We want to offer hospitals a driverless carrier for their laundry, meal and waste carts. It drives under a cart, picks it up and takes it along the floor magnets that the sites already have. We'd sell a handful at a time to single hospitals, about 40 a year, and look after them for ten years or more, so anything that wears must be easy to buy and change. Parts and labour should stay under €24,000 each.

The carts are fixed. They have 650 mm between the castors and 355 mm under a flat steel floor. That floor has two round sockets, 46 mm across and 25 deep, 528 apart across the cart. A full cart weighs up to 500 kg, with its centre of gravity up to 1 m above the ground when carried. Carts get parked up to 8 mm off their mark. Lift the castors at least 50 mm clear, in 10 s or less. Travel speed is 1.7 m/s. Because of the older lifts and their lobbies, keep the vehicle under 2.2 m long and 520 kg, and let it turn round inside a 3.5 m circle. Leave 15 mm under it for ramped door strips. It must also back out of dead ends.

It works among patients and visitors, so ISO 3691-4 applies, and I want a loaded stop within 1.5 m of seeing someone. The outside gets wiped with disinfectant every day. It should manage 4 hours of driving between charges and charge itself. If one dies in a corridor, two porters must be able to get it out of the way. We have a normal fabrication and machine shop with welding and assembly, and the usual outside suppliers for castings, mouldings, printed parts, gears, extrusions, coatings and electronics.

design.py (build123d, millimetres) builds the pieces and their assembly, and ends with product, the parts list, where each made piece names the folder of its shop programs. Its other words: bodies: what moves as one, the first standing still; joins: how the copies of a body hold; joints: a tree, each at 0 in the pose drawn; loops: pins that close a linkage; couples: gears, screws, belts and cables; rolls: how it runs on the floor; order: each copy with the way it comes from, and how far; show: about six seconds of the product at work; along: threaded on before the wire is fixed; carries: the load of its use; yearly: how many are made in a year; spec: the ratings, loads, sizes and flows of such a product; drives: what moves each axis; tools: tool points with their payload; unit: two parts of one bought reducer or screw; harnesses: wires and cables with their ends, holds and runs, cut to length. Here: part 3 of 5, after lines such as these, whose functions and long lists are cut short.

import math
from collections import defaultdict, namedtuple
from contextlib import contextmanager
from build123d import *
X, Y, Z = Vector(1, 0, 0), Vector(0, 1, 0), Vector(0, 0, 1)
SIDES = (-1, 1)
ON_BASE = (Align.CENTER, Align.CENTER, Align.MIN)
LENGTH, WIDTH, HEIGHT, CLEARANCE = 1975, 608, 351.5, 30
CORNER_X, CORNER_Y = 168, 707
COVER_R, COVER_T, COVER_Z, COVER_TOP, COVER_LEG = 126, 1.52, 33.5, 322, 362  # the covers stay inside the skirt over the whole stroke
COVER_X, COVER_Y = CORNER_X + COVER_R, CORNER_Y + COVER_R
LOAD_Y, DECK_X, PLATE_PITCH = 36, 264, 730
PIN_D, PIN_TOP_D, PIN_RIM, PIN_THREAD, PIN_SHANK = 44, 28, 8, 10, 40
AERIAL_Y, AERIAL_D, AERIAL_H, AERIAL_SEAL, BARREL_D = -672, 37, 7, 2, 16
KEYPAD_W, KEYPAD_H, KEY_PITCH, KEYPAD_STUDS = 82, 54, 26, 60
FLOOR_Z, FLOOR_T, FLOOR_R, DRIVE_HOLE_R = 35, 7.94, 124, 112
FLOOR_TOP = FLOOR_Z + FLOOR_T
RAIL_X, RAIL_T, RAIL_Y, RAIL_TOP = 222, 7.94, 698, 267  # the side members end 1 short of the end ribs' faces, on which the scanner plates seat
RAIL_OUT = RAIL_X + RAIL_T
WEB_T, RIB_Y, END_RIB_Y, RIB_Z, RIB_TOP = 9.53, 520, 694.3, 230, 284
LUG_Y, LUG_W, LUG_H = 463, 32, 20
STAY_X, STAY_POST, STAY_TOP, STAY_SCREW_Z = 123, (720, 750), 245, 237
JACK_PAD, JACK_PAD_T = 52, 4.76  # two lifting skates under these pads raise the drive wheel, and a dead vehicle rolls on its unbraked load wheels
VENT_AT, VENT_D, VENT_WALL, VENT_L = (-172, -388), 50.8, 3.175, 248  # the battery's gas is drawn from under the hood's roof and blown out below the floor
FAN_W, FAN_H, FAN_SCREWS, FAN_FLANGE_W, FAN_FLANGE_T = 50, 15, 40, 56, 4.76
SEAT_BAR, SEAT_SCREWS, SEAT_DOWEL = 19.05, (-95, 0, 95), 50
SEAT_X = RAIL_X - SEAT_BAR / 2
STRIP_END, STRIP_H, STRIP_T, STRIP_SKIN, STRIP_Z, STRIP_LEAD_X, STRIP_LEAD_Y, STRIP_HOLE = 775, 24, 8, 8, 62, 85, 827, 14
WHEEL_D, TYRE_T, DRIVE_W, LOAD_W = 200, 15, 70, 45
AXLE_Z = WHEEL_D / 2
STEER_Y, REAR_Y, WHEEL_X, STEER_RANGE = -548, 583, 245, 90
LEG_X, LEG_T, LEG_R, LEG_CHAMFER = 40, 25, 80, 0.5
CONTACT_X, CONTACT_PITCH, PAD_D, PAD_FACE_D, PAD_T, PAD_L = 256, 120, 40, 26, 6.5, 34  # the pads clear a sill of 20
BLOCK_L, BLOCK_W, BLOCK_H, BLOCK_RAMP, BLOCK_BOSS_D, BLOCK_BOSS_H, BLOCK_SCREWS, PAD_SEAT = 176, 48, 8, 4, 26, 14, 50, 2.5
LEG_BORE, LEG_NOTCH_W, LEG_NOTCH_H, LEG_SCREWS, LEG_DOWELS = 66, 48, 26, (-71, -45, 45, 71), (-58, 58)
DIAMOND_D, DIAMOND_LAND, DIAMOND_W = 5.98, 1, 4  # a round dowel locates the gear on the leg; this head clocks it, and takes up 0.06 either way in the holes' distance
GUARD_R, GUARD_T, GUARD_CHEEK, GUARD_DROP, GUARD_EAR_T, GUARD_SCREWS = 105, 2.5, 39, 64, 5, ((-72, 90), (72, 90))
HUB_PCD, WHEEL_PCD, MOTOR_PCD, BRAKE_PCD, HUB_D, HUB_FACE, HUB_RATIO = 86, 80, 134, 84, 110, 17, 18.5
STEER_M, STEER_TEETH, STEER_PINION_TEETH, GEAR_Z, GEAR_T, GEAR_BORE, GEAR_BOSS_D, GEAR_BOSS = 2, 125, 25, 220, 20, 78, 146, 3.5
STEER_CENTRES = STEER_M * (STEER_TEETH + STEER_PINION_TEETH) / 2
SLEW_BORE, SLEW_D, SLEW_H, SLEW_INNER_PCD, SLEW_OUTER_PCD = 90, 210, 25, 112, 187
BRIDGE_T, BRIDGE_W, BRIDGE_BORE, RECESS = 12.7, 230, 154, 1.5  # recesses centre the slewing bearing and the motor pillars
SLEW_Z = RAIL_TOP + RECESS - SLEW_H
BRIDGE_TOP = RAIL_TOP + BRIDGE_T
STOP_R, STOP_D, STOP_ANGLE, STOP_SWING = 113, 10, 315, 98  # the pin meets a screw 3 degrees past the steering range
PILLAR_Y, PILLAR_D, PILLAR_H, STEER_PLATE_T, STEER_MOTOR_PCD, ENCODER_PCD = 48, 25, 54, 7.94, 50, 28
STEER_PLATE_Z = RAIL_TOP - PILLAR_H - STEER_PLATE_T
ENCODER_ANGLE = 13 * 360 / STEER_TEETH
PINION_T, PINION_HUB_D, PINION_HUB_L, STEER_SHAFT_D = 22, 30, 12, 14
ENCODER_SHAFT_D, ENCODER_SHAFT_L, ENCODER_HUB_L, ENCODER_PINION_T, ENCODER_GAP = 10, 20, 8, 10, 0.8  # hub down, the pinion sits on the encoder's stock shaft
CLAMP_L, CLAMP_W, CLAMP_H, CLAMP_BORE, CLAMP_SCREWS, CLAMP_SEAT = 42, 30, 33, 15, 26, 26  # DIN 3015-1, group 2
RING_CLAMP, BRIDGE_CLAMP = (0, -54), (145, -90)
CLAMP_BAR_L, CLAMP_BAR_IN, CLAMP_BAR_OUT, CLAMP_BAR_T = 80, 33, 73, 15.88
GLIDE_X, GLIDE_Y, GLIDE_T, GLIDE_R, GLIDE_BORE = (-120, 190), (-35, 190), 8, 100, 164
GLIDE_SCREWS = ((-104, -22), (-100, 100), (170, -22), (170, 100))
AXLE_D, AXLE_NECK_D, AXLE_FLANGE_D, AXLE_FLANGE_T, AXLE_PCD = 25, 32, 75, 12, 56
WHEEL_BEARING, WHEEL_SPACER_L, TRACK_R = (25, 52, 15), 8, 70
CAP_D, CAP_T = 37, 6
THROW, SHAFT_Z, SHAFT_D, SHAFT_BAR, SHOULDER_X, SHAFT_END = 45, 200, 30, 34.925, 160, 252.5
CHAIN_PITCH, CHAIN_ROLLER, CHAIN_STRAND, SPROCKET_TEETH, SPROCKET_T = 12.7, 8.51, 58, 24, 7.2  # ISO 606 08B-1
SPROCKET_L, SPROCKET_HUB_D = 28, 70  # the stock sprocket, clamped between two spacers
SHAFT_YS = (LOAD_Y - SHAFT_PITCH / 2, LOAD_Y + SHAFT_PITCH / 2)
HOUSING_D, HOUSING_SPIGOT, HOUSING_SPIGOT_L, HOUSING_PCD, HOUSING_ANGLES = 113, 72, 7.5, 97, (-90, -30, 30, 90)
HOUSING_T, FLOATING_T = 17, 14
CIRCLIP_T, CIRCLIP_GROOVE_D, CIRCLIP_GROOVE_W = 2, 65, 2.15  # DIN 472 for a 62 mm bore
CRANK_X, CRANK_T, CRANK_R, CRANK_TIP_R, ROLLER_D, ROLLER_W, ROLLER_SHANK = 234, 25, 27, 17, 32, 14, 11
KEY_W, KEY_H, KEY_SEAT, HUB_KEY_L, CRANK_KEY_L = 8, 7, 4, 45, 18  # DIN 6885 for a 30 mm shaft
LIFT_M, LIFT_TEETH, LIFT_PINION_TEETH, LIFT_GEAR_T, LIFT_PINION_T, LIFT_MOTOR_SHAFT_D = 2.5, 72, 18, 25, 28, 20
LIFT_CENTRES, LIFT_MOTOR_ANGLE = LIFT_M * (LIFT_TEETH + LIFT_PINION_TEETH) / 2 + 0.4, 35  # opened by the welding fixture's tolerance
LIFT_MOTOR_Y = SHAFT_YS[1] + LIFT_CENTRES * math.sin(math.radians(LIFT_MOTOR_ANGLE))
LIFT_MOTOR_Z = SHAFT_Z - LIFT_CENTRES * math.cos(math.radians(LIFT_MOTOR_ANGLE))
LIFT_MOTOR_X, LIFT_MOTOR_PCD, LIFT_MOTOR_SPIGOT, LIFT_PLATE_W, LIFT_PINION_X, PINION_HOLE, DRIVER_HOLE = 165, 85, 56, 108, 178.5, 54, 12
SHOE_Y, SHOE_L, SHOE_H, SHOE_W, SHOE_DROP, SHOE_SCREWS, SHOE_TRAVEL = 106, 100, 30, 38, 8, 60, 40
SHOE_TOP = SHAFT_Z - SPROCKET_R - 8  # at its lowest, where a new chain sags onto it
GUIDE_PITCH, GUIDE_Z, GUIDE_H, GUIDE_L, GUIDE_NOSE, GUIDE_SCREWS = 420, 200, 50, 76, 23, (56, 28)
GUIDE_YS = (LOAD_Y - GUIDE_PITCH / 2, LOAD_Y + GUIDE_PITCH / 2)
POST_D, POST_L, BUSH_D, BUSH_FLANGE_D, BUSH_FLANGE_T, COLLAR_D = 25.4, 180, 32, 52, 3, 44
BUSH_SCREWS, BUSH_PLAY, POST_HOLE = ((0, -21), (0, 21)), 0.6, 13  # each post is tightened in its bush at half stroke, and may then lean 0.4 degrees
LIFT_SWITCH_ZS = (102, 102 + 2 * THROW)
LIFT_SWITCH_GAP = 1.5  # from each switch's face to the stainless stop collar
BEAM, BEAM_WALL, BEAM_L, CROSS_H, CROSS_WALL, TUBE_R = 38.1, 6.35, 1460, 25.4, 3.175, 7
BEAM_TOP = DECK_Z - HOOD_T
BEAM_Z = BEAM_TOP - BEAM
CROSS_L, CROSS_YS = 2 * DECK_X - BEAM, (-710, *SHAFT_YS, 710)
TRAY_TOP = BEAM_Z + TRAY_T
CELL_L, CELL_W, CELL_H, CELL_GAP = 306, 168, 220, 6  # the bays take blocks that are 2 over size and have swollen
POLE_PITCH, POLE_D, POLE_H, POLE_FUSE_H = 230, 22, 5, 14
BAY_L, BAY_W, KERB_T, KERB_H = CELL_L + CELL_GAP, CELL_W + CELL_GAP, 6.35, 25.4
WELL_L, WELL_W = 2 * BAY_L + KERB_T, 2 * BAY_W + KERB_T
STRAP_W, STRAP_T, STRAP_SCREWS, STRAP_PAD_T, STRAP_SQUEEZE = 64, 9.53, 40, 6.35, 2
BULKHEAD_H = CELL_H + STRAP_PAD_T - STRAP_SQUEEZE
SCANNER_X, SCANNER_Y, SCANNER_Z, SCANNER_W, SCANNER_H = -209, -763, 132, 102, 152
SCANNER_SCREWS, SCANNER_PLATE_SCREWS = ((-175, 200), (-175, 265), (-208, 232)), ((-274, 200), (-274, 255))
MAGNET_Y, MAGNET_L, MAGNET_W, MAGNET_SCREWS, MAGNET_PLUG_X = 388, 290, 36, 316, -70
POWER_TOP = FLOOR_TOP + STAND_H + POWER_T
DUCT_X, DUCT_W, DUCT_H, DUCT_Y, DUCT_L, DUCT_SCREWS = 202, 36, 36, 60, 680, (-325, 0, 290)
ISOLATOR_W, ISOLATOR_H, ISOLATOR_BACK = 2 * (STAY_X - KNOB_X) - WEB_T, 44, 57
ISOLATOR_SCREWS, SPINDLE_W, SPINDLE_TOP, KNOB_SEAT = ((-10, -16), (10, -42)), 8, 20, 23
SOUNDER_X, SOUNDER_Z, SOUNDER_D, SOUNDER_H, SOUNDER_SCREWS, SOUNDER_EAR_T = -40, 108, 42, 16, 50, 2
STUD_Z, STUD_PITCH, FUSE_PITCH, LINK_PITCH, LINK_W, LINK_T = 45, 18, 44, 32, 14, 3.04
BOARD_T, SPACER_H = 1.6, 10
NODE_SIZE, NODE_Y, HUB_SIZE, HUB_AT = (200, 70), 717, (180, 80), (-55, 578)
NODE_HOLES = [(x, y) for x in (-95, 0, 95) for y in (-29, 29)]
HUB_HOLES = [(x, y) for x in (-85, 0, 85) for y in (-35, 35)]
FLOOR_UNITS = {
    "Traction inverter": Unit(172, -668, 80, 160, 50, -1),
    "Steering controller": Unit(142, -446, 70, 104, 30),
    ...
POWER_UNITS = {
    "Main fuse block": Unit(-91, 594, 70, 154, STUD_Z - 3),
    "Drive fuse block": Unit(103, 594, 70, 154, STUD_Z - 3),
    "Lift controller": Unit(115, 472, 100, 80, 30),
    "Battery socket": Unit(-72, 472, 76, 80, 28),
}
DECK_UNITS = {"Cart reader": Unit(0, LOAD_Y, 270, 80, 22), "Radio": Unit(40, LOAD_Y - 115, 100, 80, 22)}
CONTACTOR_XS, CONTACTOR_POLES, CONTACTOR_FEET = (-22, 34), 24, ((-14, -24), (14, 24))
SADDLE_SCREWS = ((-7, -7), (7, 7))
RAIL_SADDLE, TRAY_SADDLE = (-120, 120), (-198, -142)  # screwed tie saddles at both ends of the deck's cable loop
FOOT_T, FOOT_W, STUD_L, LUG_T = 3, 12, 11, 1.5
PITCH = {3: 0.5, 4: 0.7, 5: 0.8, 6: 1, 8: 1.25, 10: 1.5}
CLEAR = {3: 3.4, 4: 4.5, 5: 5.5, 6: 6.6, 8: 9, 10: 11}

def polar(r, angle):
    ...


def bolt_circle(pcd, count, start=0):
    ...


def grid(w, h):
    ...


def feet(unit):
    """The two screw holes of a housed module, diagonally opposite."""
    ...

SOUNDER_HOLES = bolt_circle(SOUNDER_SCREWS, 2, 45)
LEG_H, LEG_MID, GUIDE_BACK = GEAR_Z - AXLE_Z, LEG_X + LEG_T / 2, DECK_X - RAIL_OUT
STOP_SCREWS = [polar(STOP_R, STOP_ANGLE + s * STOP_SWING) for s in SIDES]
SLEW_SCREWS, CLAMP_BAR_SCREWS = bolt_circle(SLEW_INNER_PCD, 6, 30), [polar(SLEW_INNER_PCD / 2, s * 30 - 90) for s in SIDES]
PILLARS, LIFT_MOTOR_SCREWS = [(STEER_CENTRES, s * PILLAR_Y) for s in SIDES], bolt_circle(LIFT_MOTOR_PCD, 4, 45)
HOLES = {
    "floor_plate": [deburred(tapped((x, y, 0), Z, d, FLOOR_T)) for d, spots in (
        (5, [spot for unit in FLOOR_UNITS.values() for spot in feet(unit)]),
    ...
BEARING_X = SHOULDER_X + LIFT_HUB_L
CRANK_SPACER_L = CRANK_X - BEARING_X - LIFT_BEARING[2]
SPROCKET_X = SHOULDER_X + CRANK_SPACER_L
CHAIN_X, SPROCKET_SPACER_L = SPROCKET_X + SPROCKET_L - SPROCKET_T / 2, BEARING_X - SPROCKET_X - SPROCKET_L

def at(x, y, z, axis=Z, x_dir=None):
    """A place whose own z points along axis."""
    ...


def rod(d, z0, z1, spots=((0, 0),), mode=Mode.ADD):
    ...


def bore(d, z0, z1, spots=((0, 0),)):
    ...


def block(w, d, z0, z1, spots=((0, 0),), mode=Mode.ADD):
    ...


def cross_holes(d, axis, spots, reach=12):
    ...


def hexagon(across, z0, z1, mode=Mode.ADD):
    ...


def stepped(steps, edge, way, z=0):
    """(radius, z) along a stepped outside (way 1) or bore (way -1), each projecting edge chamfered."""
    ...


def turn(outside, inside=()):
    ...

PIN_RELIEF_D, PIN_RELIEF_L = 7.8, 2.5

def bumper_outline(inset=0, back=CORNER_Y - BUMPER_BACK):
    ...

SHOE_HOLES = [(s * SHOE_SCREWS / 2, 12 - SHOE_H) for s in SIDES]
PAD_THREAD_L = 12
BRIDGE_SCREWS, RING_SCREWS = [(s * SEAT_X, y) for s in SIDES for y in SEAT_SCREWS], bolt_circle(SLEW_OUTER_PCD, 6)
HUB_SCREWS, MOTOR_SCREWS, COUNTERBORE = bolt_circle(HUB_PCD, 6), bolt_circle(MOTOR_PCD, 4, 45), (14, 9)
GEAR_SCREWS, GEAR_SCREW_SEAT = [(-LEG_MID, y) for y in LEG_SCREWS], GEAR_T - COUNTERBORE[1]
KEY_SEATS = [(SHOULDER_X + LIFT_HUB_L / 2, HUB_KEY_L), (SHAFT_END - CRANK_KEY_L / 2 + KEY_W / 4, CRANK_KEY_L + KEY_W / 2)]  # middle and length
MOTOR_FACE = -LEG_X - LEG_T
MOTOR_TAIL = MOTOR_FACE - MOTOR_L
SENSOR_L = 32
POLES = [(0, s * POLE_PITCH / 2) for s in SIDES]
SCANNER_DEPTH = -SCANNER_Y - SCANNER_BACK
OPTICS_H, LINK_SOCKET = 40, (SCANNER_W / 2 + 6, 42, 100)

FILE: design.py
def make_scanner_optics():
    with BuildPart() as optics:
        turn([(31, 0), (33, 2), (45, OPTICS_H - 5), (47, OPTICS_H - 5), (47, OPTICS_H)])
    return optics.part


Socket = namedtuple("Socket", "by at out row pitch studs", defaults=(Z, X, 0, ()))


def stud_row(x, y, z, out, row, count=2):
    return Socket("ring M6", (x, y, z), out, Z, studs=[Vector(x, y, z) + row * STUD_PITCH * (k - (count - 1) / 2) for k in range(count)])


FUSE_STUDS = {"in": stud_row(-25, FUSE_PITCH, STUD_Z, -X, -Y), **{f"out{k + 1}": stud_row(25, (1 - k) * FUSE_PITCH, STUD_Z, X, -Y) for k in range(3)}}
# Sockets and terminal studs of the housed modules, in their own coordinates
SOCKETS = {
    "Traction inverter": {"supply": stud_row(13, 52, 53, Y, X), "motor": stud_row(-6, 15, 53, -Y, X, 3), "feedback": Socket("Micro-Fit 2x4", (20, -52, 56)),
                          "bus": Socket("Micro-Fit 2x3", (-20, -52, 56)), "next": Socket("Micro-Fit 2x3", (-25, 50, 56))},
    "Steering controller": {"supply": Socket("pluggable 5.08 2", (18, 28, 36)), "motor": Socket("Mini-Fit 2x4", (18, -20, 36)),
                            "bus": Socket("Micro-Fit 2x3", (-20, 28, 36)), "encoder": Socket("Micro-Fit 2x4", (-20, 0, 36))},
    "Charge relay": {"battery": stud_row(22, 17, 43, X, Y), "contacts": stud_row(22, -17, 43, X, Y), "coil": Socket("Micro-Fit 2x2", (-41, 22, 20), -X, Y)},
    "Safety controller": {"in": Socket("Micro-Fit 2x11", (12, -10, 56)), "out": Socket("Micro-Fit 2x8", (-30, -10, 56)),
                          "front": Socket("Micro-Fit 2x2", (-30, 18, 56)), "rear": Socket("Micro-Fit 2x2", (30, 18, 56))},
    "Vehicle computer": {"io": Socket("Micro-Fit 2x3", (-40, -25, 48)), "gyro": Socket("Micro-Fit 2x2", (42, 25, 48)), "lan": Socket("RJ45", (0, -25, 48))},
    "Logic converter": {"io": Socket("Micro-Fit 2x2", (-12, 0, 36))},
    "Gyro": {"io": Socket("Micro-Fit 2x2", (0, 0, 30))},
    "Main fuse block": FUSE_STUDS,
    "Drive fuse block": FUSE_STUDS,
    "Lift controller": {"supply": Socket("XT60", (0, 12, 36)), "motor": Socket("pluggable 5.08 4", (28, -12, 36), Z, Y), "bus": Socket("Micro-Fit 2x3", (-32, 12, 36)),
                        "encoder": Socket("Micro-Fit 2x2", (0, -16, 36))},
    "Battery socket": {"plug": Socket("SB175", (38, 0, 16), X, Y), "leads": Socket("lead", (-38, 0, 16), -X, Y, 20)},
    "Cart reader": {"io": Socket("Micro-Fit 2x2", (-141, 0, 12), -X, Y)},
    "Radio": {"lan": Socket("RJ45", (-56, 0, 12), -X, Y), "aerial": Socket("SMA", (56, 0, 12), X, Y)},
}
SOCKET_SIZES = {"Micro-Fit 2x11": (41, 12), "Micro-Fit 2x8": (32, 12), "pluggable 5.08 4": (26, 14), "Mini-Fit 2x4": (22, 14), "SMA": (8, 8), "RJ45": (18, 16)}


def make_module(name):
    """A housed module on two foot flanges, with its sockets and studs."""
    unit = {**FLOOR_UNITS, **POWER_UNITS, **DECK_UNITS}[name]
    with BuildPart() as module:
        block(unit.w, unit.d - 2 * FOOT_W, 0, unit.h)
        chamfer(module.edges().group_by(Axis.Z)[-1], 1.5)
        with BuildSketch():
            RectangleRounded(unit.w, unit.d, 3)
        extrude(amount=FOOT_T)
        bore(CLEAR[5], 0, FOOT_T, feet(unit._replace(x=0, y=0)))
        for socket in SOCKETS[name].values():
            x, y, z = socket.at
            if socket.studs:
                studs = [(stud.X, stud.Y) for stud in socket.studs]
                rod(13, unit.h, z, studs)
                rod(6, z, z + STUD_L, studs)
            elif socket.by not in ("lead", "SB175"):
                with Locations(at(x, y, z, -socket.out, socket.row)):
                    Box(*SOCKET_SIZES.get(socket.by, (18, 12)), 7, align=ON_BASE)
    return module.part


CONTACTOR_STUDS, COIL_SOCKET = [(s * CONTACTOR_POLES / 2, 0) for s in SIDES], (4, -27, 25)


def make_contactor():
    with BuildPart() as contactor:
        rod(42, 0, STUD_Z - 3)
        chamfer(contactor.edges().sort_by(Axis.Z)[-1], 1.5)
        with BuildSketch():
            SlotCenterPoint((0, 0), CONTACTOR_FEET[1], FOOT_W)
        extrude(amount=FOOT_T)
        bore(CLEAR[5], 0, FOOT_T, CONTACTOR_FEET)
        rod(13, STUD_Z - 3, STUD_Z, CONTACTOR_STUDS)
        rod(6, STUD_Z, STUD_Z + STUD_L, CONTACTOR_STUDS)
        with Locations(at(*COIL_SOCKET, Y)):
            Box(12, 12, 10, align=ON_BASE)
    return contactor.part


def make_vent_fan():
    """Frame and impeller are drawn as one"""
    with BuildPart() as fan:
        with BuildSketch():
            RectangleRounded(FAN_W, FAN_W, 4)
            Circle(FAN_W / 2 - 1.5, mode=Mode.SUBTRACT)
        extrude(amount=FAN_H)
        rod(24, 0, FAN_H - 1)
        with PolarLocations(0, 2, angular_range=180):
            Box(FAN_W - 1, 3, 2, align=ON_BASE)
        with Locations((0, 0, FAN_H / 2 + 1)), PolarLocations(16, 7):
            Box(11, 11, 1, rotation=(40, 0, 0))
        bore(CLEAR[3], 0, FAN_H, grid(FAN_SCREWS, FAN_SCREWS))
    return fan.part


def make_sounder():
    with BuildPart() as sounder:
        rod(SOUNDER_D, 0, SOUNDER_H)
        fillet(sounder.edges().sort_by(Axis.Z)[-1], 1.5)
        with BuildSketch():
            SlotCenterPoint((0, 0), SOUNDER_HOLES[0], 10)
        extrude(amount=SOUNDER_EAR_T)
        bore(CLEAR[3], 0, SOUNDER_EAR_T, SOUNDER_HOLES)
        bore(6, SOUNDER_H - 4, SOUNDER_H)
    return sounder.part


def make_copper_link():
    with BuildPart() as link:
        with BuildSketch():
            SlotCenterToCenter(LINK_PITCH, LINK_W)
        extrude(amount=LINK_T)
        bore(CLEAR[6], 0, LINK_T, [(s * LINK_PITCH / 2, 0) for s in SIDES])
    return link.part


def make_magnet_bar():
    with BuildPart() as sensor:
        block(MAGNET_L, MAGNET_W, -FLOOR_T, 22)
        block(MAGNET_SCREWS + 16, MAGNET_W, 0, FOOT_T)
        block(18, 12, 22, 28, [(MAGNET_PLUG_X, 0)])
        bore(CLEAR[5], 0, FOOT_T, [(s * MAGNET_SCREWS / 2, 0) for s in SIDES])
    return sensor.part


def make_duct():
    with BuildPart() as duct:
        block(DUCT_W, DUCT_L, 0, DUCT_H)
        block(DUCT_W - 3, DUCT_L, 2, DUCT_H - 1.5, mode=Mode.SUBTRACT)
        block(DUCT_W - 8, DUCT_L, 2, DUCT_H, mode=Mode.SUBTRACT)
        block(DUCT_W, 4, 10, DUCT_H, [(0, y - DUCT_L / 2) for y in range(40, DUCT_L, 40)], Mode.SUBTRACT)
        bore(CLEAR[5], 0, 2, [(0, y) for y in DUCT_SCREWS])
    return duct.part


def make_grommet(hole, sheet):
    with BuildPart() as grommet:
        turn(stepped([(hole + 4, 2), (hole, sheet), (hole + 2, 2)], 0.5, 1), stepped([(hole - 4, sheet + 4)], 1, -1))
    return grommet.part


def make_tube_plug():
    """Its gripping ribs are drawn as a plain skirt"""
    with BuildPart() as plug:
        with BuildSketch():
            RectangleRounded(BEAM - 1, BEAM - 1, TUBE_R)
        extrude(amount=3)
        with BuildSketch():
            RectangleRounded(BEAM - 2 * BEAM_WALL + 0.06, BEAM - 2 * BEAM_WALL + 0.06, 2)
            RectangleRounded(BEAM - 2 * BEAM_WALL - 4, BEAM - 2 * BEAM_WALL - 4, 1, mode=Mode.SUBTRACT)
        extrude(amount=-12)
    return plug.part


def make_board_spacer():
    with BuildPart() as spacer:
        hexagon(5.5, 0, SPACER_H)
        rod(3, -5, 0)
        bore(3, SPACER_H - 7, SPACER_H)
    return spacer.part


def board(size, holes):
    with BuildPart() as laminate:
        block(*size, 0, BOARD_T)
        bore(3.2, 0, BOARD_T, holes)
    return laminate.part


def make_node_board():
    return board(NODE_SIZE, NODE_HOLES)


def make_hub_board():
    return board(HUB_SIZE, HUB_HOLES)


# Panel fittings: z = 0 is the panel's face, and the threaded barrel points inward.
BARREL_L, BLOCK_DEPTH, COLLAR_T = 14, 36, 1


def make_lamp():
    with BuildPart() as lamp:
        rod(31, 0, 13)
        fillet(lamp.edges().sort_by(Axis.Z)[-1], 8)
        rod(22, -BARREL_L, 0)
    return lamp.part


def make_stop_button():
    with BuildPart() as button:
        rod(34, 17, 31)
        fillet(button.edges().sort_by(Axis.Z)[-1], 5)
        rod(29, 0, 9)
        rod(22, -BARREL_L, 17)
    return button.part


def make_key_switch():
    with BuildPart() as switch:
        rod(26, 0, 5)
        chamfer(switch.edges().sort_by(Axis.Z)[-1], 2)
        rod(22, -BARREL_L, 0)
        bore(13, -5, 5)
    return switch.part


def make_key_cylinder():
    with BuildPart() as cylinder:
        rod(13, -5, 6)
        block(1.6, 8, -2, 6, mode=Mode.SUBTRACT)
    return cylinder.part


def make_pendant_socket():
    with BuildPart() as shell:
        rod(36, 0, 9)
        chamfer(shell.edges().sort_by(Axis.Z)[-1], 2)
        rod(22, -BARREL_L, 0)
        bore(12, 0, 9)  # IEC 61076-2-101 M12 socket
    return shell.part


def fluted_grip():
    with BuildPart() as grip:
        rod(32, 12, 32)
        fillet(grip.edges().sort_by(Axis.Z)[-1], 3)
        bore(6, 12, 32, bolt_circle(35, 10))
    return grip.part


def make_socket_cap():
    with BuildPart() as cap:
        add(fluted_grip())
        rod(22, 9, 12)
        rod(12, 2, 9)
    return cap.part


ISOLATOR_STUDS = [(s * STUD_PITCH / 2, 0) for s in SIDES]


def make_isolator():
    """It is screwed to a panel stay, so the cover comes off without the battery's cables"""
    with BuildPart() as isolator:
        block(ISOLATOR_W, ISOLATOR_H, 3 - ISOLATOR_BACK, -4)
        chamfer(isolator.edges().filter_by(Axis.Z), 2)
        rod(19, -4, 5)
        block(SPINDLE_W, SPINDLE_W, 5, SPINDLE_TOP)
        bore(3, SPINDLE_TOP - 8, SPINDLE_TOP)
        rod(13, -ISOLATOR_BACK, 3 - ISOLATOR_BACK, ISOLATOR_STUDS)
        rod(6, -ISOLATOR_BACK - STUD_L, -ISOLATOR_BACK, ISOLATOR_STUDS)
        cross_holes(6, X, [(ISOLATOR_W / 2, y, z) for y, z in ISOLATOR_SCREWS], 18)
    return isolator.part


def make_isolator_knob():
    with BuildPart() as knob:
        rod(36, 1, 9)
        chamfer(knob.edges().sort_by(Axis.Z)[-1], 2)
        rod(22, 9, 12)
        add(fluted_grip())
        bore(20, 0, 6)
        block(SPINDLE_W, SPINDLE_W, 0, SPINDLE_TOP, mode=Mode.SUBTRACT)
        bore(CLEAR[3], 0, KNOB_SEAT)
        bore(6.5, KNOB_SEAT, 32)
    return knob.part


def make_switch_block():
    with BuildPart() as holder:
        block(30, 40, -BLOCK_DEPTH, 0)
        chamfer(holder.edges().filter_by(Axis.Z), 3)
        bore(22, -BARREL_L, 0)
    return holder.part


KEY_SPOTS = [(k * KEY_PITCH, s * KEY_PITCH / 2) for k in (-1, 0, 1) for s in (1, -1)]
KEYPAD_STUD_SPOTS = [(s * KEYPAD_STUDS / 2, 0) for s in SIDES]


def make_keypad():
    with BuildPart() as keypad:
        with BuildSketch():
            RectangleRounded(KEYPAD_W, KEYPAD_H, 2)
        extrude(amount=6)
        block(21, 21, 3, 6, KEY_SPOTS, Mode.SUBTRACT)
        rod(21, -26, 0)
        rod(4, -10, 0, KEYPAD_STUD_SPOTS)
    return keypad.part


def make_keycap():
    with BuildPart() as cap:
        block(21, 21, 3, 9)
        chamfer(cap.edges().group_by(Axis.Z)[-1], 1)
    return cap.part


def make_sonar():
    with BuildPart() as sonar:
        with BuildSketch():
            RectangleRounded(56, 30, 5)
        extrude(amount=20)
        chamfer(sonar.edges().group_by(Axis.Z)[-1], 1.5)
        bore(17, 18, 20, [(s * 13, 0) for s in SIDES])
        rod(BARREL_D, -BARREL_L, 0)
    return sonar.part


def make_aerial():
    with BuildPart() as aerial:
        rod(AERIAL_D, 0, AERIAL_H)
        fillet(aerial.edges().sort_by(Axis.Z)[-1], 2)
        rod(BARREL_D, -BARREL_L, 0)
    return aerial.part

def make_bumper_switch():
    """Foamed in just under the bumper's skin, round both corners; the foam behind it is the overtravel. The origin is the end cover's"""
    with BuildPart() as strip:
        with BuildSketch(Plane.XY.offset(STRIP_Z)):
            add(bumper_outline(STRIP_SKIN, CORNER_Y - STRIP_END))
            add(bumper_outline(STRIP_SKIN + STRIP_T, CORNER_Y - STRIP_END), mode=Mode.SUBTRACT)
        extrude(amount=STRIP_H / 2, both=True)
        with Locations(at(STRIP_LEAD_X, CORNER_Y - STRIP_LEAD_Y, STRIP_Z, -Y)):  # the lead's soft sleeve
            Cylinder(4, LENGTH / 2 - STRIP_LEAD_Y - STRIP_SKIN - STRIP_T, align=ON_BASE)
    return strip.part


CLAMP_HOLES = [(s * CLAMP_SCREWS / 2, 0) for s in SIDES]


def make_cable_clamp():
    """Its two halves are drawn as one"""
    with BuildPart() as clamp:
        with BuildSketch():
            RectangleRounded(CLAMP_L, CLAMP_W, 4)
        extrude(amount=CLAMP_H)
        cross_holes(CLAMP_BORE, Y, [(0, 0, CLAMP_H / 2)], CLAMP_W)
        fillet([wire.edge() for face in clamp.faces().filter_by(Axis.Y) for wire in face.inner_wires()], 3)
        bore(CLEAR[6], 0, CLAMP_H, CLAMP_HOLES)
        bore(10.5, CLAMP_SEAT, CLAMP_H, CLAMP_HOLES)
    return clamp.part


MOUNT_H = 6


def make_tie_mount(base=19, holes=()):
    with BuildPart() as mount:
        block(base, base, 0, 2)
        if holes:
            bore(CLEAR[3], 0, 2, holes)
        block(10, 10, 2, MOUNT_H)
        block(5.5, 10, 2, 4, mode=Mode.SUBTRACT)
    return mount.part


# The parts list

PIECES = {}
STAINLESS, C45, ACETAL, ALUMINIUM = "stainless steel 304", "steel C45", "acetal (POM)", "aluminium 6061-T6"


def made(material, finish, *names, **more):
    for name in names:
        PIECES[name] = {"folder": name.lower().replace(" ", "_"), "material": material, "finish": finish, **more}


def bought(what, *parts):
    """parts: name, finish, grams, and threads if it has any."""
    for name, finish, grams, *listed in parts:
        PIECES[name] = {"bought": what, "finish": finish, "grams": grams, **({"threads": listed[0]} if listed else {})}


def threads(d, z0, z1, spots=((0, 0),), male=False, pitch=0):
    return [{"male": male, "d": d, "pitch": pitch or PITCH[d], "from": [x, y, z0], "to": [x, y, z1]} for x, y in spots]


made(STAINLESS, "stainless steel", "Hood", "Hood corner", "Hood filler", "End cover", "Side panel", "Bumper carrier", "Floor plate", "Left side member", "Right side member", "Rib", "End rib",
     "Middle rib", "Sill lug", "Panel stay", "Bulkhead", "Lift motor plate", "Seat bar", "Battery kerb", "Battery divider", "Battery strap", "Scanner plate", "Bridge", "Steering plate",
     "Stub axle", "Wheel spacer", "End cap", "Stop collar", "Cross member", "Tray lug", "Aerial lug", "Jacking pad", "Vent pipe", "Fan flange")
made(STAINLESS, "stainless steel", "Deck pin", threads=threads(PIN_THREAD, -PIN_RELIEF_L, -PIN_SHANK, male=True))
made(STAINLESS, "stainless steel", "Left deck beam", "Right deck beam",
     threads=[wall for s in SIDES for wall in threads(PIN_THREAD, s * BEAM / 2, s * (BEAM / 2 - BEAM_WALL), [(0, LOAD_Y)])])
made(STAINLESS, "black paint", "End wall")
made(STAINLESS, "#77767a paint", "Long band", "Short band")  # the hood's own metal, so the band stays flat between its screws as it warms
made(C45, "blackened steel", "Steering gear", "Steering pinion", "Lift gear", "Lift pinion", "Lift shaft", "Crank", "Crank spacer", "Sprocket spacer", "Shaft sleeve", "Drive leg")
made("hardened shaft steel", "chrome", "Guide post")
made("wear steel 450 HB", "blackened steel", "Yoke", "Post washer")
made("PA12", "black plastic", "Mudguard")
made(ALUMINIUM, "aluminium", "Guide block", "Bearing housing", "Floating housing", "Motor pillar", "Clamp bar", "Power plate", "Stand", "Reader tray")
made(ACETAL, "white plastic", "Guide bush", "Encoder pinion", "Chain shoe", "Glide plate")
made(ACETAL, "black plastic", "Contact block")
made(ACETAL, "#a3956a plastic", "Deck plate")
made("acrylic", "#3a3a38 plastic", "Reader window")
made("foam", "black rubber", "Battery pad")  # closed-cell EPDM sponge
made("foam", "#333130 plastic", "Bumper")  # self-skinning polyurethane, about three times as dense as plain foam
made("copper", "copper", "Copper link")
made("copper", "copper", "Contact pad", threads=threads(BARREL_D, PAD_L, PAD_L - PAD_THREAD_L, male=True, pitch=1.5))
made("FR4", "green plastic", "Node board", "Hub board")

PANEL_THREAD, PANEL_NUT = threads(22, 0, -BARREL_L, male=True, pitch=1), threads(22, 0, -BARREL_L, pitch=1)
BARREL_THREAD, SENSOR_THREAD = threads(BARREL_D, 0, -BARREL_L, male=True, pitch=1.5), threads(12, 0, SENSOR_L - 3, male=True, pitch=1)
bought("traction motor, three-phase AC, 24 V 0.7 kW 3000 rpm, with encoder and thermistor",
       ("Traction motor", "#2f4f78 paint", 5200, threads(5, MOTOR_TAIL, MOTOR_TAIL + 10, bolt_circle(BRAKE_PCD, 3, 30))), ("Traction rotor", "steel", 1800))
bought("planetary wheel gearbox 18.5:1, 700 kg wheel load, two bearings and lip seal",
       ("Wheel gear case", "dark grey paint", 1900, threads(8, -LEG_X, -26, HUB_SCREWS)),
       ("Wheel gear hub", "steel", 1800, threads(8, HUB_FACE, HUB_FACE - 13, bolt_circle(WHEEL_PCD, 6))), ("Wheel gear sun", "steel", 100))
bought("spring-applied brake 8 Nm, 24 V 25 W, with varistor and hand release", ("Brake", "zinc steel", 1400), ("Brake disc", "dark grey plastic", 80))
bought("drive wheel 200 x 70, polyurethane 93 Shore A on cast iron", ("Drive wheel", "dark grey paint", 4100), ("Drive tyre", "#4a3a2c rubber", 720))
bought("load wheel 200 x 45, polyurethane 93 Shore A on cast iron", ("Load wheel", "dark grey paint", 4000), ("Load tyre", "#4a3a2c rubber", 460))
bought("crossed-roller slewing bearing 90 x 210 x 25, sealed, outer ring tapped", ("Slewing inner ring", "steel", 1900),
       ("Slewing outer ring", "steel", 3000, threads(8, SLEW_H, 2, bolt_circle(SLEW_OUTER_PCD, 12))))
bought("brushless DC gear motor 24 V 150 W, planetary 40:1, 75 rpm, 16 Nm",
       ("Steering motor", "black paint", 2100, threads(5, 0, -10, bolt_circle(STEER_MOTOR_PCD, 4, 45))), ("Steering motor shaft", "steel", 90))
bought("absolute multiturn encoder 36 mm, SSI, 24 V, shaft 10 x 20 with flat", ("Steering encoder", "aluminium", 110, threads(3, 0, -6, bolt_circle(ENCODER_PCD, 3))), ("Encoder shaft", "steel", 25))
bought("DC gear motor 24 V 350 W, planetary 150:1, 20 rpm, 110 Nm, with holding brake, encoder and a hexagon socket for hand winding",
       ("Lift motor", "black paint", 9500, threads(8, 0, -16, LIFT_MOTOR_SCREWS)), ("Lift motor shaft", "steel", 180))
bought("ball bearing 6205-2RS, 25 x 52 x 15", ("Wheel bearing inner", "steel", 60), ("Wheel bearing outer", "steel", 70))
bought("ball bearing 6206-2RS, 30 x 62 x 16", ("Lift bearing inner", "steel", 95), ("Lift bearing outer", "steel", 105))
bought("cam roller KR32 PP, needle bearing", ("Roller stud", "steel", 65, threads(12, -ROLLER_SHANK, -CRANK_T, male=True, pitch=1.5)), ("Roller", "steel", 40))
bought("circlip DIN 472 62 x 2", ("Circlip", "blackened steel", 12))
bought(f"sprocket 08B-1, {SPROCKET_TEETH} teeth, hub {SPROCKET_HUB_D} on one side, {SPROCKET_L} long overall, bore 30, keyway in line with a tooth gap", ("Sprocket", "blackened steel", 850))
bought(f"roller chain ISO 606 08B-1, {2 * CHAIN_STRAND + SPROCKET_TEETH} links", ("Chain", "steel", 1220))
bought("parallel key DIN 6885 A 8x7x45", ("Hub key", "steel", 19))
bought("parallel key DIN 6885 B 8x7x28", ("Sprocket key", "steel", 12))
bought("parallel key DIN 6885 AB 8x7x18", ("Crank key", "steel", 8))
bought("magnetic pole ring 150 x 130 x 3 for a wheel encoder", ("Pole ring", "black plastic", 60))
bought("wheel encoder reading head M12x1, quadrature, 24 V", ("Wheel encoder", "steel", 25, SENSOR_THREAD))
bought("inductive proximity switch M12x1, flush, PNP, 24 V, 4 mm", ("Proximity switch", "brass", 25, SENSOR_THREAD))
bought("AGM lead battery block 6 V 200 Ah, with two folding handles", ("Battery", "#55585c plastic", 31000, threads(8, CELL_H + POLE_H, CELL_H + POLE_H + STUD_L, POLES, male=True)))
bought("battery terminal fuse 100 A 58 V, 10 kA, in its M8 stud holder",
       ("Pole fuse", "#d8d4c8 plastic", 45, threads(8, 0, STUD_L + 1) + threads(8, POLE_FUSE_H, POLE_FUSE_H + STUD_L, male=True)))
bought("insulating boot for an M8 battery terminal", ("Pole boot", "black rubber", 6))
bought("safety laser scanner 270 degrees, 24 V 8 W, S300 size, 16 field sets switched over its safe data link, warning output",
       ("Scanner", "#e3b505 paint", 1100, [{"male": False, "d": 6, "pitch": 1, "from": [x - SCANNER_X, SCANNER_DEPTH, z - SCANNER_Z],
                                           "to": [x - SCANNER_X, SCANNER_DEPTH - 9, z - SCANNER_Z]} for x, z in SCANNER_SCREWS]), ("Scanner optics", "black plastic", 100))
bought("AC traction inverter 24 V, 50 A rated, 120 A peak, CANopen, with switched precharge from its logic supply", ("Traction inverter", "#30343a paint", 1100))
bought("brushless servo controller 24 V, 10 A rated, 20 A peak, CANopen, SSI input", ("Steering controller", "#30343a paint", 300))
bought("DC motor controller 24 V, 20 A rated, 40 A peak, CANopen, encoder input, brake output", ("Lift controller", "#30343a paint", 320))
bought("charge relay, two-pole, normally open, 60 A, coil 24 V 6 W, with mirror contact and reverse-polarity lock-out", ("Charge relay", "black plastic", 220))
bought("safety controller 24 V 4 W, PL e, with speed monitor, two test-pulse outputs, two scanner links and a tested two-pole brake output of 2 A", ("Safety controller", "#e3b505 plastic", 400))
bought("fanless vehicle computer 24 V 15 W, CAN, PoE", ("Vehicle computer", "aluminium", 700))
bought("DC/DC converter to 24 V, 150 W, with remote on/off and under-voltage cut-off at 22 V", ("Logic converter", "aluminium", 260))
bought("yaw rate gyro 24 V 1 W, RS-232", ("Gyro", "#d2691e paint", 80))
bought("fuse block 32 V with minus bus, bolt-down fuses 60 A, 7.5 A, 50 A", ("Main fuse block", "black plastic", 520))
bought("fuse block 32 V with minus bus, bolt-down fuses 50 A, 15 A, 20 A", ("Drive fuse block", "black plastic", 520))
bought("DC contactor 100 A, coil 24 V 6 W, with mirror contact", ("Contactor", "#d8d4c8 plastic", 190, threads(6, STUD_Z, STUD_Z + STUD_L, CONTACTOR_STUDS, male=True)))
bought("battery isolator 48 V 100 A, load-breaking, side-mounted, with removable knob",
       ("Isolator", "black plastic", 140, threads(6, -ISOLATOR_BACK, -ISOLATOR_BACK - STUD_L, ISOLATOR_STUDS, male=True) + threads(3, SPINDLE_TOP, SPINDLE_TOP - 8)
        + [{"male": False, "d": 6, "pitch": 1, "from": [ISOLATOR_W / 2, y, z], "to": [ISOLATOR_W / 2 - 9, y, z]} for y, z in ISOLATOR_SCREWS]), ("Isolator knob", "black plastic", 22))
bought("brushless fan 50 x 50 x 15, 24 V 1 W, 20 m3/h, with running signal", ("Vent fan", "black plastic", 27))
bought("piezo sounder 24 V 10 mA, 85 dB, 42 mm, flange mounting", ("Sounder", "black plastic", 14))
bought("battery socket SB175 in its mounting shoe", ("Battery socket", "#b3261e plastic", 190))
bought("RFID cart reader 24 V 3 W, CANopen", ("Cart reader", "dark grey plastic", 420))
bought("wireless LAN client 2.4 GHz, PoE 4 W", ("Radio", "#3c6e8f paint", 180))
bought("Hall sensor bar for floor magnets, 24 V 3 W, CANopen", ("Magnet bar", "black plastic", 600))
bought("puck aerial 2.4 GHz, M16 stud", ("Aerial", "black plastic", 20, BARREL_THREAD))
bought("ultrasonic near-range sensor 24 V, PNP, M16 stud", ("Sonar", "black plastic", 45, BARREL_THREAD))
bought("lock nut M16x1.5", ("Barrel nut", "brass", 6, threads(BARREL_D, 0, 4, pitch=1.5)))
bought("bendable safety contact strip 880 mm, trips at 50 N, two normally closed channels, four wires, 24 V", ("Bumper switch", "black plastic", 220))
bought("indicator lamp 22 mm, amber LED 24 V 1 W", ("Lamp", "#e8901a plastic", 14, PANEL_THREAD))
bought("lamp terminal block with fixing ring, 22 mm", ("Lamp block", "dark grey plastic", 25, PANEL_NUT))
bought("emergency stop button 22 mm, latching, turn to release", ("Stop button", "#d42a1e plastic", 30, PANEL_THREAD))
bought("emergency stop collar 56 mm", ("Button collar", "#f0cf1c plastic", 3))
bought("contact block with fixing ring, 22 mm, two contacts 24 V 3 A", ("Switch block", "dark grey plastic", 35, PANEL_NUT))
bought("key switch 22 mm, two positions: on, off", ("Key switch", "chrome", 25, PANEL_THREAD), ("Key cylinder", "blackened steel", 10))
bought("M12 service socket for a 22 mm panel hole, eight poles, with leads and screw cap",
       ("Pendant socket", "chrome", 35, PANEL_THREAD + threads(12, 9, 0, pitch=1)), ("Socket cap", "black plastic", 18, threads(12, 9, 2, male=True, pitch=1)))
bought("lock nut M22x1", ("Socket nut", "brass", 9, threads(22, 0, 4, pitch=1)))
bought("keypad with six lit keys, 24 V 1 W, CANopen", ("Keypad", "aluminium", 60, threads(4, 0, -10, KEYPAD_STUD_SPOTS, male=True)),
       ("Run key", "#35d6c0 plastic", 3), ("Fault key", "#7a1f24 plastic", 3), ("Function key", "#2b2a33 plastic", 3))
bought("slotted wiring duct 36 x 36, 680 long", ("Duct", "grey plastic", 190))
bought("rubber grommet for a 16 mm hole", ("Grommet", "black rubber", 1))
bought("rubber grommet for a 32 mm hole", ("Large grommet", "black rubber", 4))
bought("hexagon spacer M3x10, male-female", ("Board spacer", "brass", 2, threads(3, 0, -5, male=True) + threads(3, SPACER_H, SPACER_H - 7)))
bought("ribbed end plug for 1.5 inch square tube, polyethylene", ("Tube plug", "black plastic", 6))
bought("hardened dowel pin 10 h8 x 30", ("Stop pin", "steel", 18))
bought(f"hardened diamond locating pin, shank 6 m6 x 10, head {DIAMOND_D} x 10", ("Diamond pin", "steel", 3))
bought("block clamp DIN 3015-1 with elastomer insert, 15 mm", ("Cable clamp", "black plastic", 30))
bought("screw-on cable tie mount 22 x 22", ("Tie saddle", "black plastic", 2))
bought("self-adhesive cable tie mount 19 x 19", ("Tie mount", "white plastic", 1))
STUDS = {name: [stud for socket in sockets.values() for stud in socket.studs] for name, sockets in SOCKETS.items() if any(socket.studs for socket in sockets.values())}
for label, posts in STUDS.items():
    PIECES[label]["threads"] = threads(6, posts[0].Z, posts[0].Z + STUD_L, [(post.X, post.Y) for post in posts], male=True)
for soft in ("Grommet", "Large grommet", "Pole boot"):
    PIECES[soft]["material"] = "rubber"
PIECES["Circlip"].update(material="spring steel", flexible=True)
for label, standard in (("Nut M3", "ISO4032 M3"), ("Nut M4", "ISO4032 M4"), ("Nut M6", "ISO4032 M6"), ("Nut M8", "ISO4032 M8"),
                        ("Sensor nut", "ISO4035 M12x1"), ("Aerial seal", f"ORING {AERIAL_D}x{AERIAL_SEAL}"),
                        ("Dowel 6x12", "ISO2338 6x12"), ("Dowel 6x20", "ISO2338 6x20"), ("Dowel 8x24", "ISO2338 8x24")):
    PIECES[label] = {"bought": standard}


# Where every copy stands, in the order of assembly

PLACES, BODIES, JOINS, STEPS = defaultdict(list), defaultdict(list, frame=[]), [], [[]]
MOUNTS = {}
STANDARDS = {"Cap": "ISO4762", "Button": "ISO7380", "Sunk": "ISO10642", "Set": "ISO4026"}


def copy(piece, place, body="frame"):
    PLACES[piece].append(place)
    BODIES[body].append(f"{piece}-{len(PLACES[piece])}")
    return BODIES[body][-1]


def place_of(name):
    piece, number = name.rsplit("-", 1)
    return PLACES[piece][int(number) - 1]


def way_of(place, way=Z):
    return (place * Pos(way)).position - place.position


def step(names, way=Z, travel=350, path=None):
    way_in = {"path": path} if path else {"from": tuple(way), "travel": travel}
    STEPS[-1].append({"put": names, **(way_in if STEPS[-1] else {})})


def fit(piece, place, way=Z, travel=350, body="frame", path=None, **joins):
    """One copy comes from way; joins name what it is welded, pressed or glued to."""
    name = copy(piece, place, body)
    step([name], way, travel, path)
    JOINS.extend([name, other, kind] for kind, others in joins.items() for other in others)
    return name


def screws(kind, d, length, places, body="frame", travel=0, path=None):
    """A2-70 up to M6, class 10.9 from M8. All screws, roller studs and deck pins go in with medium threadlocker, which has no join of its own"""
    piece = f"{kind} screw M{d}x{length}"
    PIECES[piece] = {"bought": f"{STANDARDS[kind]} M{d}x{length}", "finish": "stainless steel" if d < 8 else "zinc steel"}
    step([copy(piece, place, body) for place in places], way_of(places[0]), travel or length + 2, path)


@contextmanager
def bench(name, way=Z, travel=350, path=None):
    """What is fitted inside is built aside, and then goes in as one."""
    STEPS.append([])
    yield
    steps = STEPS.pop()
    STEPS[-1].append({"group": name, "steps": steps})
    step(["@" + name], way, travel, path)


def on(place, spots, z, way=Z):
    return [place * at(x, y, z, way) for x, y in spots]


def fit_modules(units, z, length, body="frame"):
    for name, unit in units.items():
        under_seat_bar = [[0, 0, 5], [0, -250, 0]] if name == "Traction inverter" else None
        fit(name, Pos(unit.x, unit.y, z), body=body, path=under_seat_bar)
        screws("Cap", 5, length, on(Pos(), feet(unit), z + FOOT_T), body)


def studs_of(module, *labels):
    return [place_of(module + "-1").position + stud for label in labels or SOCKETS[module] for stud in SOCKETS[module][label].studs]


def clamp_lugs(studs):
    """A nut on each cable lug; the studs under the copper links have theirs already."""
    linked = [nut.position - Z * LINK_T for nut in PLACES["Nut M6"]]
    step([copy("Nut M6", Pos(stud + Z * LUG_T)) for stud in studs if stud not in linked], Z, 15)


def fit_sensor(piece, place, nut_z):
    fit(piece, place, way_of(place), 25)
    fit("Sensor nut", place * Pos(0, 0, nut_z), way_of(place), 16)


def fit_spacers(place, holes):
    step([copy("Board spacer", spot) for spot in on(place, holes, 0)], Z, 10)


def fit_board(piece, place, holes):
    fit(piece, place * Pos(0, 0, SPACER_H))
    screws("Cap", 3, 6, on(place, holes, SPACER_H + BOARD_T))


def meshed(angle, wheel_teeth, pinion_teeth):
    """How far a pinion is turned that meshes at this angle round its wheel."""
    return Rot(0, 0, angle * (1 + wheel_teeth / pinion_teeth) + 180 + 180 / pinion_teeth)


ENDS = {"front": Pos(), "rear": Rot(0, 0, 180)}
MEMBERS, HANDS = {-1: "Left side member-1", 1: "Right side member-1"}, {-1: "left", 1: "right"}
PIVOT = Pos(0, STEER_Y, 0)


Tie = namedtuple("Tie", "on spot normal along bundle screwed", defaults=(False,))  # a tie mount: the copy and spot it stands on, the way the cables run, and their diameter
TIES = {
    "feed": Tie(MEMBERS[1], (RAIL_X, 525, 222), -X, Vector(0, -0.8, -0.6), 18),
    "drop": Tie(MEMBERS[1], (RAIL_X, 503, 112), -X, Vector(0, -0.28, -0.96), 18),
    "lift": Tie(MEMBERS[1], (RAIL_X, 476, SHAFT_Z), -X, Z, 9),  # keeps the lift motor's leads off the chain
    "duct in": Tie("Duct-2", (DUCT_X, 380, FLOOR_TOP + 2), Z, -Y, 18),
    "duct out": Tie("Duct-2", (DUCT_X, -220, FLOOR_TOP + 2), Z, -Y, 18),
    **{f"duct {k + 1}": Tie("Duct-1", (-DUCT_X, y, FLOOR_TOP + 2), Z, Y, d) for k, (y, d) in enumerate(((-235, 14), (20, 16), (320, 17)))},
    "duct 4": Tie("Floor plate-1", (-DUCT_X, 470, FLOOR_TOP), Z, Y, 18),
    "rise": Tie(MEMBERS[1], (RAIL_X, -360, 115), -X, Vector(0, -0.96, 0.28), 16),
    "traction": Tie(MEMBERS[1], (RAIL_X, -490, 122), -X, -Y, 13),
    "charge": Tie(MEMBERS[1], (RAIL_X, -440, 72), -X, -Y, 13),
    "bus": Tie(MEMBERS[1], (RAIL_X, STEER_Y, 165), -X, Y, 6),
    "trunk low": Tie(MEMBERS[-1], (-RAIL_X, -370, 90), X, Vector(0, -0.8, 0.6), 13),
    "trunk rise": Tie(MEMBERS[-1], (-RAIL_X, -440, 165), X, Vector(0, -0.6, 0.8), 13),
    "trunk middle": Tie(MEMBERS[-1], (-RAIL_X, -520, 215), X, -Y, 13),
    "trunk high": Tie(MEMBERS[-1], (-RAIL_X, -630, 215), X, -Y, 13),
    "coil": Tie("Floor plate-1", (-60, -312, FLOOR_TOP), Z, X, 5),
    "strap": Tie("Battery strap-1", (20, LOAD_Y - (BAY_L + KERB_T + POLE_PITCH) / 2, FLOOR_TOP + BULKHEAD_H + STRAP_T), Z, -X, 9),  # carries the middle battery link over the strap's edges
    "supply": Tie("Power plate-1", (-148, 512, POWER_TOP), Z, Y, 17),
    **{f"isolator {k + 1}": Tie(MEMBERS[-1], (-RAIL_X, y, z), X, Y, 9) for k, (y, z) in enumerate(((585, 210), (680, 230)))},
    "loop low": Tie(MEMBERS[-1], (-RAIL_X, *RAIL_SADDLE), X, Y, 10, True),
    "switch": Tie(MEMBERS[-1], (-RAIL_X, 280, 135), X, -Z, 4),
    "loop high": Tie("Reader tray-1", (*TRAY_SADDLE, TRAY_TOP), Z, -Y, 10, True),
    **{f"aerial {k + 1}": Tie("Right deck beam-1", (DECK_X - BEAM / 2, y, BEAM_Z + BEAM / 2), -X, -Y, 3) for k, y in enumerate((-240, -420, -520, -620))},
    "aerial 5": Tie("Cross member-1", (110, CROSS_YS[0], BEAM_TOP - CROSS_H), -Z, -X, 3),
}


def fit_mounts(*hosts, body="frame"):
    for tie in TIES.values():
        place = at(*tie.spot, tie.normal, tie.along)
        if tie.on in hosts and tie.screwed:
            MOUNTS[tie.spot] = fit("Tie saddle", place, tie.normal, 10, body)
            screws("Cap", 3, 8, on(place, SADDLE_SCREWS, 2), body)
        elif tie.on in hosts:
            MOUNTS[tie.spot] = fit("Tie mount", place, tie.normal, 10, body, glue=[tie.on])


def weld_frame():
    """TIG welded in a fixture, whose mandrels hold the lift motor's bore to the saddles of the lift shafts."""
    floor = fit("Floor plate", Pos(0, 0, FLOOR_Z))
    fit("Lift motor plate", at(-LIFT_MOTOR_X - WEB_T, LIFT_MOTOR_Y, LIFT_MOTOR_Z, X), weld=[floor])
    bulkheads = [fit("Bulkhead", at(0, LOAD_Y + s * (WELL_L + WEB_T) / 2 + WEB_T / 2, FLOOR_TOP, -Y), weld=[floor]) for s in SIDES]
    # Kerbs and dividers are welded at their ends, and the beads are dressed to clear the blocks' round corners.
    kerbs = {k: fit("Battery kerb", Pos(k * (BAY_W + KERB_T), LOAD_Y, FLOOR_TOP + KERB_H / 2), weld=bulkheads) for k in (-1, 0, 1)}
    for s in SIDES:
        fit("Battery divider", at(s * (BAY_W + KERB_T) / 2, LOAD_Y, FLOOR_TOP + KERB_H / 2, Z, Y), weld=[kerbs[0], kerbs[s]])
    fit("Left side member", at(-RAIL_OUT, 0, 0, X), weld=[floor])
    fit("Right side member", at(RAIL_X, 0, 0, X), weld=[floor])
    for s in SIDES:
        for piece, ys, z in (("End rib", (-END_RIB_Y, END_RIB_Y), FLOOR_TOP), ("Rib", (-RIB_Y, RIB_Y), RIB_Z), ("Middle rib", (0,), FLOOR_TOP)):
            for y in ys:
                fit(piece, at(s * RAIL_OUT, y + s * WEB_T / 2, z, -s * Y, s * X), weld=[MEMBERS[s]] + [floor] * (z == FLOOR_TOP))
        fit("Seat bar", Pos(s * SEAT_X, STEER_Y, RAIL_TOP - SEAT_BAR / 2), weld=[MEMBERS[s]])
        fit("Jacking pad", Pos(s * (RAIL_OUT + JACK_PAD / 2), -END_RIB_Y, FLOOR_Z - JACK_PAD_T), -Z, 20, weld=[floor])
    pipe = fit("Vent pipe", Pos(*VENT_AT, FLOOR_TOP), weld=[floor])
    fit("Fan flange", Pos(*VENT_AT, FLOOR_TOP + VENT_L), weld=[pipe])
    for end in ENDS.values():
        for s in SIDES:
            fit("Sill lug", end * at(s * (COVER_X - COVER_T - WEB_T), -LUG_Y, FLOOR_TOP, s * X, s * Y), way_of(end, s * X), 40, weld=[floor])
            fit("Panel stay", end * at(s * STAY_X - WEB_T / 2, 0, 0, X), weld=[floor])


def fit_load_wheel(s):
    axle, body, out = at(0, REAR_Y, AXLE_Z, s * X), f"{HANDS[s]} wheel", s * X
    width = WHEEL_BEARING[2]
    fit("Stub axle", axle * Pos(0, 0, RAIL_X - AXLE_FLANGE_T), -out, 80)
    screws("Cap", 8, 20, on(axle, bolt_circle(AXLE_PCD, 4, 45), RAIL_X - AXLE_FLANGE_T, -Z))
    with bench(body, out, 60):
        hub = axle * Pos(0, 0, WHEEL_X)
        wheel = copy("Load wheel", hub, body)
        step([wheel, copy("Load tyre", hub, body)])
        fit("Pole ring", hub * Pos(0, 0, -3), -out, 20, body, glue=[wheel])
        for z, way in ((1, -out), (1 + width + WHEEL_SPACER_L, out)):
            outer = copy("Wheel bearing outer", hub * Pos(0, 0, z), body)
            step([outer, copy("Wheel bearing inner", hub * Pos(0, 0, z))], way, 40)
            JOINS.append([outer, wheel, "press"])
            if z == 1:
                fit("Wheel spacer", hub * Pos(0, 0, 1 + width), out, 40)
    cap = hub * Pos(0, 0, 1 + 2 * width + WHEEL_SPACER_L)
    fit("End cap", cap, out, 20)
    screws("Sunk", 8, 20, [cap * Pos(0, 0, CAP_T)])
    fit_sensor("Wheel encoder", at(s * (WHEEL_X - 4), REAR_Y + TRACK_R, AXLE_Z, -out), WHEEL_X - 4 - RAIL_X)


HUB = at(0, STEER_Y, AXLE_Z, X)


def fit_clamp(place, body="frame"):
    fit("Cable clamp", place, Z, 40, body)
    screws("Cap", 6, 35, on(place, CLAMP_HOLES, CLAMP_SEAT), body)


def fit_drive():
    """Hub drive, steering gear, slewing bearing, bridge and steering motor go in as one module."""
    with bench("drive module"):
        leg = fit("Drive leg", at(-LEG_X, STEER_Y, AXLE_Z, -X, -Y), body="steering")
        step([copy("Wheel gear case", HUB, "steering"), copy("Wheel gear hub", HUB, "drive wheel"), copy("Wheel gear sun", HUB, "traction rotor")], X, 40)
        screws("Cap", 8, 25, on(HUB, HUB_SCREWS, MOTOR_FACE + COUNTERBORE[1], -Z), "steering")
        step([copy("Traction motor", HUB, "steering"), copy("Traction rotor", HUB, "traction rotor")], -X, 60)
        screws("Cap", 6, 20, on(HUB, MOTOR_SCREWS, MOTOR_FACE - 8, -Z), "steering")
        step([copy("Brake", HUB, "steering"), copy("Brake disc", HUB, "traction rotor")], -X, 30)
        screws("Cap", 5, 30, on(HUB, bolt_circle(BRAKE_PCD, 3, 30), MOTOR_TAIL - 22, -Z), "steering")
        step([copy("Drive wheel", HUB, "drive wheel"), copy("Drive tyre", HUB * Pos(0, 0, -DRIVE_W / 2), "drive wheel")], X, 80)
        screws("Cap", 8, 20, on(HUB, bolt_circle(WHEEL_PCD, 6), HUB_FACE + 9), "drive wheel")
        fit("Mudguard", HUB, X, 90, "steering")
        screws("Button", 5, 12, on(HUB, GUARD_SCREWS, GUARD_EAR_T - LEG_X), "steering")
        for pin, y in zip(("Dowel 6x20", "Diamond pin"), LEG_DOWELS):  # the diamond's lands stand square to the line between the pins
            fit(pin, PIVOT * Pos(-LEG_MID, y, GEAR_Z - 10), Z, 20, "steering", press=[leg])  # m6 in H7, shut in by the gear
        gear = fit("Steering gear", PIVOT * Pos(0, 0, GEAR_Z), Z, 30, "steering")
        screws("Cap", 8, 25, on(PIVOT, GEAR_SCREWS, GEAR_Z + GEAR_SCREW_SEAT), "steering")
        fit("Stop pin", PIVOT * Pos(*polar(STOP_R, STOP_ANGLE), GEAR_Z + GEAR_T - 12), Z, 20, "steering", glue=[gear])  # retaining compound
        ring = PIVOT * Pos(0, 0, SLEW_Z)
        step([copy("Slewing inner ring", ring, "steering"), copy("Slewing outer ring", ring)], Z, 40)
        screws("Cap", 8, 25, on(ring, SLEW_SCREWS, 14), "steering")
        foot = ring * Pos(0, 0, SLEW_H - 2)
        fit("Clamp bar", foot, Z, 30, "steering")
        screws("Sunk", 8, 50, on(foot, CLAMP_BAR_SCREWS, CLAMP_BAR_T), "steering")
        fit("Bridge", PIVOT * Pos(0, 0, RAIL_TOP), Z, 30)
        screws("Cap", 8, 25, on(PIVOT, RING_SCREWS, BRIDGE_TOP))
        screws("Button", STOP_D, 30, on(PIVOT, STOP_SCREWS, BRIDGE_TOP))
        with bench("steering motor", -Z, 60):
            fit("Steering plate", PIVOT * Pos(0, 0, STEER_PLATE_Z))
            for case, shaft, pinion, angle, d, spots, rise, seat, length in (
                    ("Steering motor", "Steering motor shaft", "Steering pinion", 0, 5, bolt_circle(STEER_MOTOR_PCD, 4, 45), GEAR_Z - 1 - STEER_PLATE_Z, STEER_SHAFT_D / 2, 8),
                    ("Steering encoder", "Encoder shaft", "Encoder pinion", ENCODER_ANGLE, 3, bolt_circle(ENCODER_PCD, 3), STEER_PLATE_T + ENCODER_GAP, ENCODER_SHAFT_D / 2 - 1, 10)):
                face, body = PIVOT * Pos(*polar(STEER_CENTRES, angle), STEER_PLATE_Z), pinion.lower()
                turned = face * meshed(angle, STEER_TEETH, STEER_PINION_TEETH)
                step([copy(case, face), copy(shaft, turned, body)], -Z, 60)
                screws("Sunk", d, 16 if d == 5 else 12, on(face, spots, STEER_PLATE_T))
                wheel, (hole,) = turned * Pos(0, 0, rise), HOLES[PIECES[pinion]["folder"]]
                fit(pinion, wheel, Z, 50, body)
                screws("Set", hole.d, length, [wheel * at(0, seat + length, hole.at.Z, Y)], body)
            step([copy("Motor pillar", place) for place in on(PIVOT, PILLARS, RAIL_TOP - PILLAR_H - RECESS)], Z, 50)
        screws("Cap", 8, 75, on(PIVOT, PILLARS, BRIDGE_TOP))
        fit("Glide plate", PIVOT * Pos(0, 0, BRIDGE_TOP), Z, 30)
        screws("Sunk", 5, 16, on(PIVOT, GLIDE_SCREWS, BRIDGE_TOP + GLIDE_T))
        fit_clamp(foot * at(*RING_CLAMP, CLAMP_BAR_T, Z, Y), "steering")
        fit_clamp(PIVOT * at(*BRIDGE_CLAMP, BRIDGE_TOP, Z, -X))
        fit_sensor("Proximity switch", PIVOT * Pos(*polar(STOP_R, STOP_ANGLE), RAIL_TOP - 7), BRIDGE_T + 7)
    for k, s in enumerate(SIDES):
        fit("Dowel 8x24", PIVOT * Pos(s * SEAT_X, SEAT_DOWEL, RAIL_TOP - 12), Z, 40, press=[f"Seat bar-{k + 1}"])  # m6 in a blind H7 hole, a transition fit
    screws("Cap", 8, 25, on(PIVOT, BRIDGE_SCREWS, BRIDGE_TOP))
    clamp_lugs(studs_of("Traction inverter", "motor"))


LIFT_FACE = at(-LIFT_MOTOR_X, LIFT_MOTOR_Y, LIFT_MOTOR_Z, -X, -Z)
LIFT_OUTPUT = LIFT_FACE * meshed(-LIFT_MOTOR_ANGLE, LIFT_TEETH, LIFT_PINION_TEETH)


def fit_lift_motor():
    step([copy("Lift motor", LIFT_FACE), copy("Lift motor shaft", LIFT_OUTPUT, "lift pinion")], path=[[55, 0, 0], [0, 0, 300]])
    screws("Sunk", 8, 20, on(LIFT_FACE, LIFT_MOTOR_SCREWS, WEB_T), path=[[-22, 0, 0], [0, 0, 300]])


def fit_lift_pinion():
    pinion = LIFT_OUTPUT * Pos(0, 0, LIFT_PINION_X - LIFT_MOTOR_X)
    fit("Lift pinion", pinion, -X, 130, "lift pinion")
    screws("Set", 5, 8, [pinion * at(*HOLES["lift_pinion"][0].at, Y)], "lift pinion")


def fit_lift_shaft(end, y):
    body, halves = f"{end} cranks", {s: at(0, y, SHAFT_Z, s * X, -Z) for s in SIDES}
    key_floor = SHAFT_D / 2 - KEY_SEAT
    with bench(f"{end} lift shaft"):
        fit("Lift shaft", halves[1], body=body)
        for s, half in halves.items():
            first = "Crank spacer" if s > 0 else "Lift gear" if end == "rear" else "Shaft sleeve"
            if first == "Lift gear":
                fit("Hub key", half * at(key_floor, 0, KEY_SEATS[0][0], X, Z), -Z, 20, body)
            fit(first, half * Pos(0, 0, SHOULDER_X), s * X, 100, body)
            if s > 0:
                fit("Sprocket key", half * at(key_floor, 0, SPROCKET_X + SPROCKET_L / 2, X, Z), -Z, 20, body)
                fit("Sprocket", half * Pos(0, 0, SPROCKET_X), X, 100, body)
                fit("Sprocket spacer", half * Pos(0, 0, SPROCKET_X + SPROCKET_L), X, 100, body)
            seat = half * Pos(0, 0, BEARING_X)
            with bench(f"{end} {HANDS[s]} lift bearing", s * X, 60):
                housing, flange = ("Bearing housing", HOUSING_T) if s > 0 else ("Floating housing", FLOATING_T)
                fit(housing, half * Pos(0, 0, RAIL_X - flange))
                step([copy("Lift bearing inner", seat, body), copy("Lift bearing outer", seat)], -s * X, 30)
                if s > 0:
                    fit("Circlip", seat * Pos(0, 0, -CIRCLIP_T), -X, 20)
    for s, half in halves.items():
        screws("Sunk", 8, 20, on(half, [polar(HOUSING_PCD / 2, a) for a in HOUSING_ANGLES], RAIL_OUT))
        fit("Crank spacer", half * Pos(0, 0, CRANK_X - CRANK_SPACER_L), s * X, 40, body)
        fit("Crank key", half * at(key_floor, 0, SHAFT_END - CRANK_KEY_L / 2, X, Z), s * X, 30, body)
        fit("Crank", half * Pos(0, 0, CRANK_X), s * X, 40, body)
        fit("End cap", half * Pos(0, 0, CRANK_X + CRANK_T - CAP_T), s * X, 20, body)
        screws("Sunk", 8, 20, [half * Pos(0, 0, CRANK_X + CRANK_T)], body)

def fit_chain():
    STEPS[0].append({"put": [copy("Chain", at(CHAIN_X, SHAFT_YS[0], SHAFT_Z, X, -Z))], "in_place": "wound"})  # laid on open and closed with a connecting link
    shoe = at(RAIL_X - SHOE_W, SHOE_Y, SHOE_TOP, X)
    fit("Chain shoe", shoe, -X, 60)
    screws("Cap", 6, 35, on(shoe, SHOE_HOLES, SHOE_W + RAIL_T))


GUIDE_SPOTS = [(s * DECK_X, y) for s in SIDES for y in GUIDE_YS]


def fit_guides():
    for s in SIDES:
        for end, y in zip(ENDS, GUIDE_YS):
            place = at(s * DECK_X, y, GUIDE_Z, Z, s * X)
            foot = Pos(s * DECK_X, y, BEAM_Z - POST_L)
            with bench(f"{end} {HANDS[s]} guide", s * X, 80):
                fit("Guide block", place)
                fit("Guide bush", place * at(0, 0, GUIDE_H + BUSH_FLANGE_T, -Z), Z, 70)
                screws("Cap", 4, 10, on(place, BUSH_SCREWS, GUIDE_H + BUSH_FLANGE_T))
                fit("Guide post", foot, Z, POST_L, "deck")
                fit("Stop collar", foot * Pos(0, 0, -WEB_T), -Z, 20, "deck")
                screws("Cap", 10, 25, [foot * at(0, 0, -WEB_T, -Z)], "deck")
            screws("Cap", 8, 20, [place * at(-GUIDE_BACK - RAIL_T, u, GUIDE_H / 2 + v, -X) for u, v in grid(*GUIDE_SCREWS)])
    face = DECK_X - COLLAR_D / 2 - LIFT_SWITCH_GAP
    for z in LIFT_SWITCH_ZS:
        fit_sensor("Proximity switch", at(-face, GUIDE_YS[1], z, X), face - RAIL_X)


CONTACT_LUGS = [Vector(CONTACT_X, STEER_Y + s * CONTACT_PITCH / 2, FLOOR_Z - BLOCK_H + PAD_SEAT - PAD_T + PAD_L) for s in SIDES]
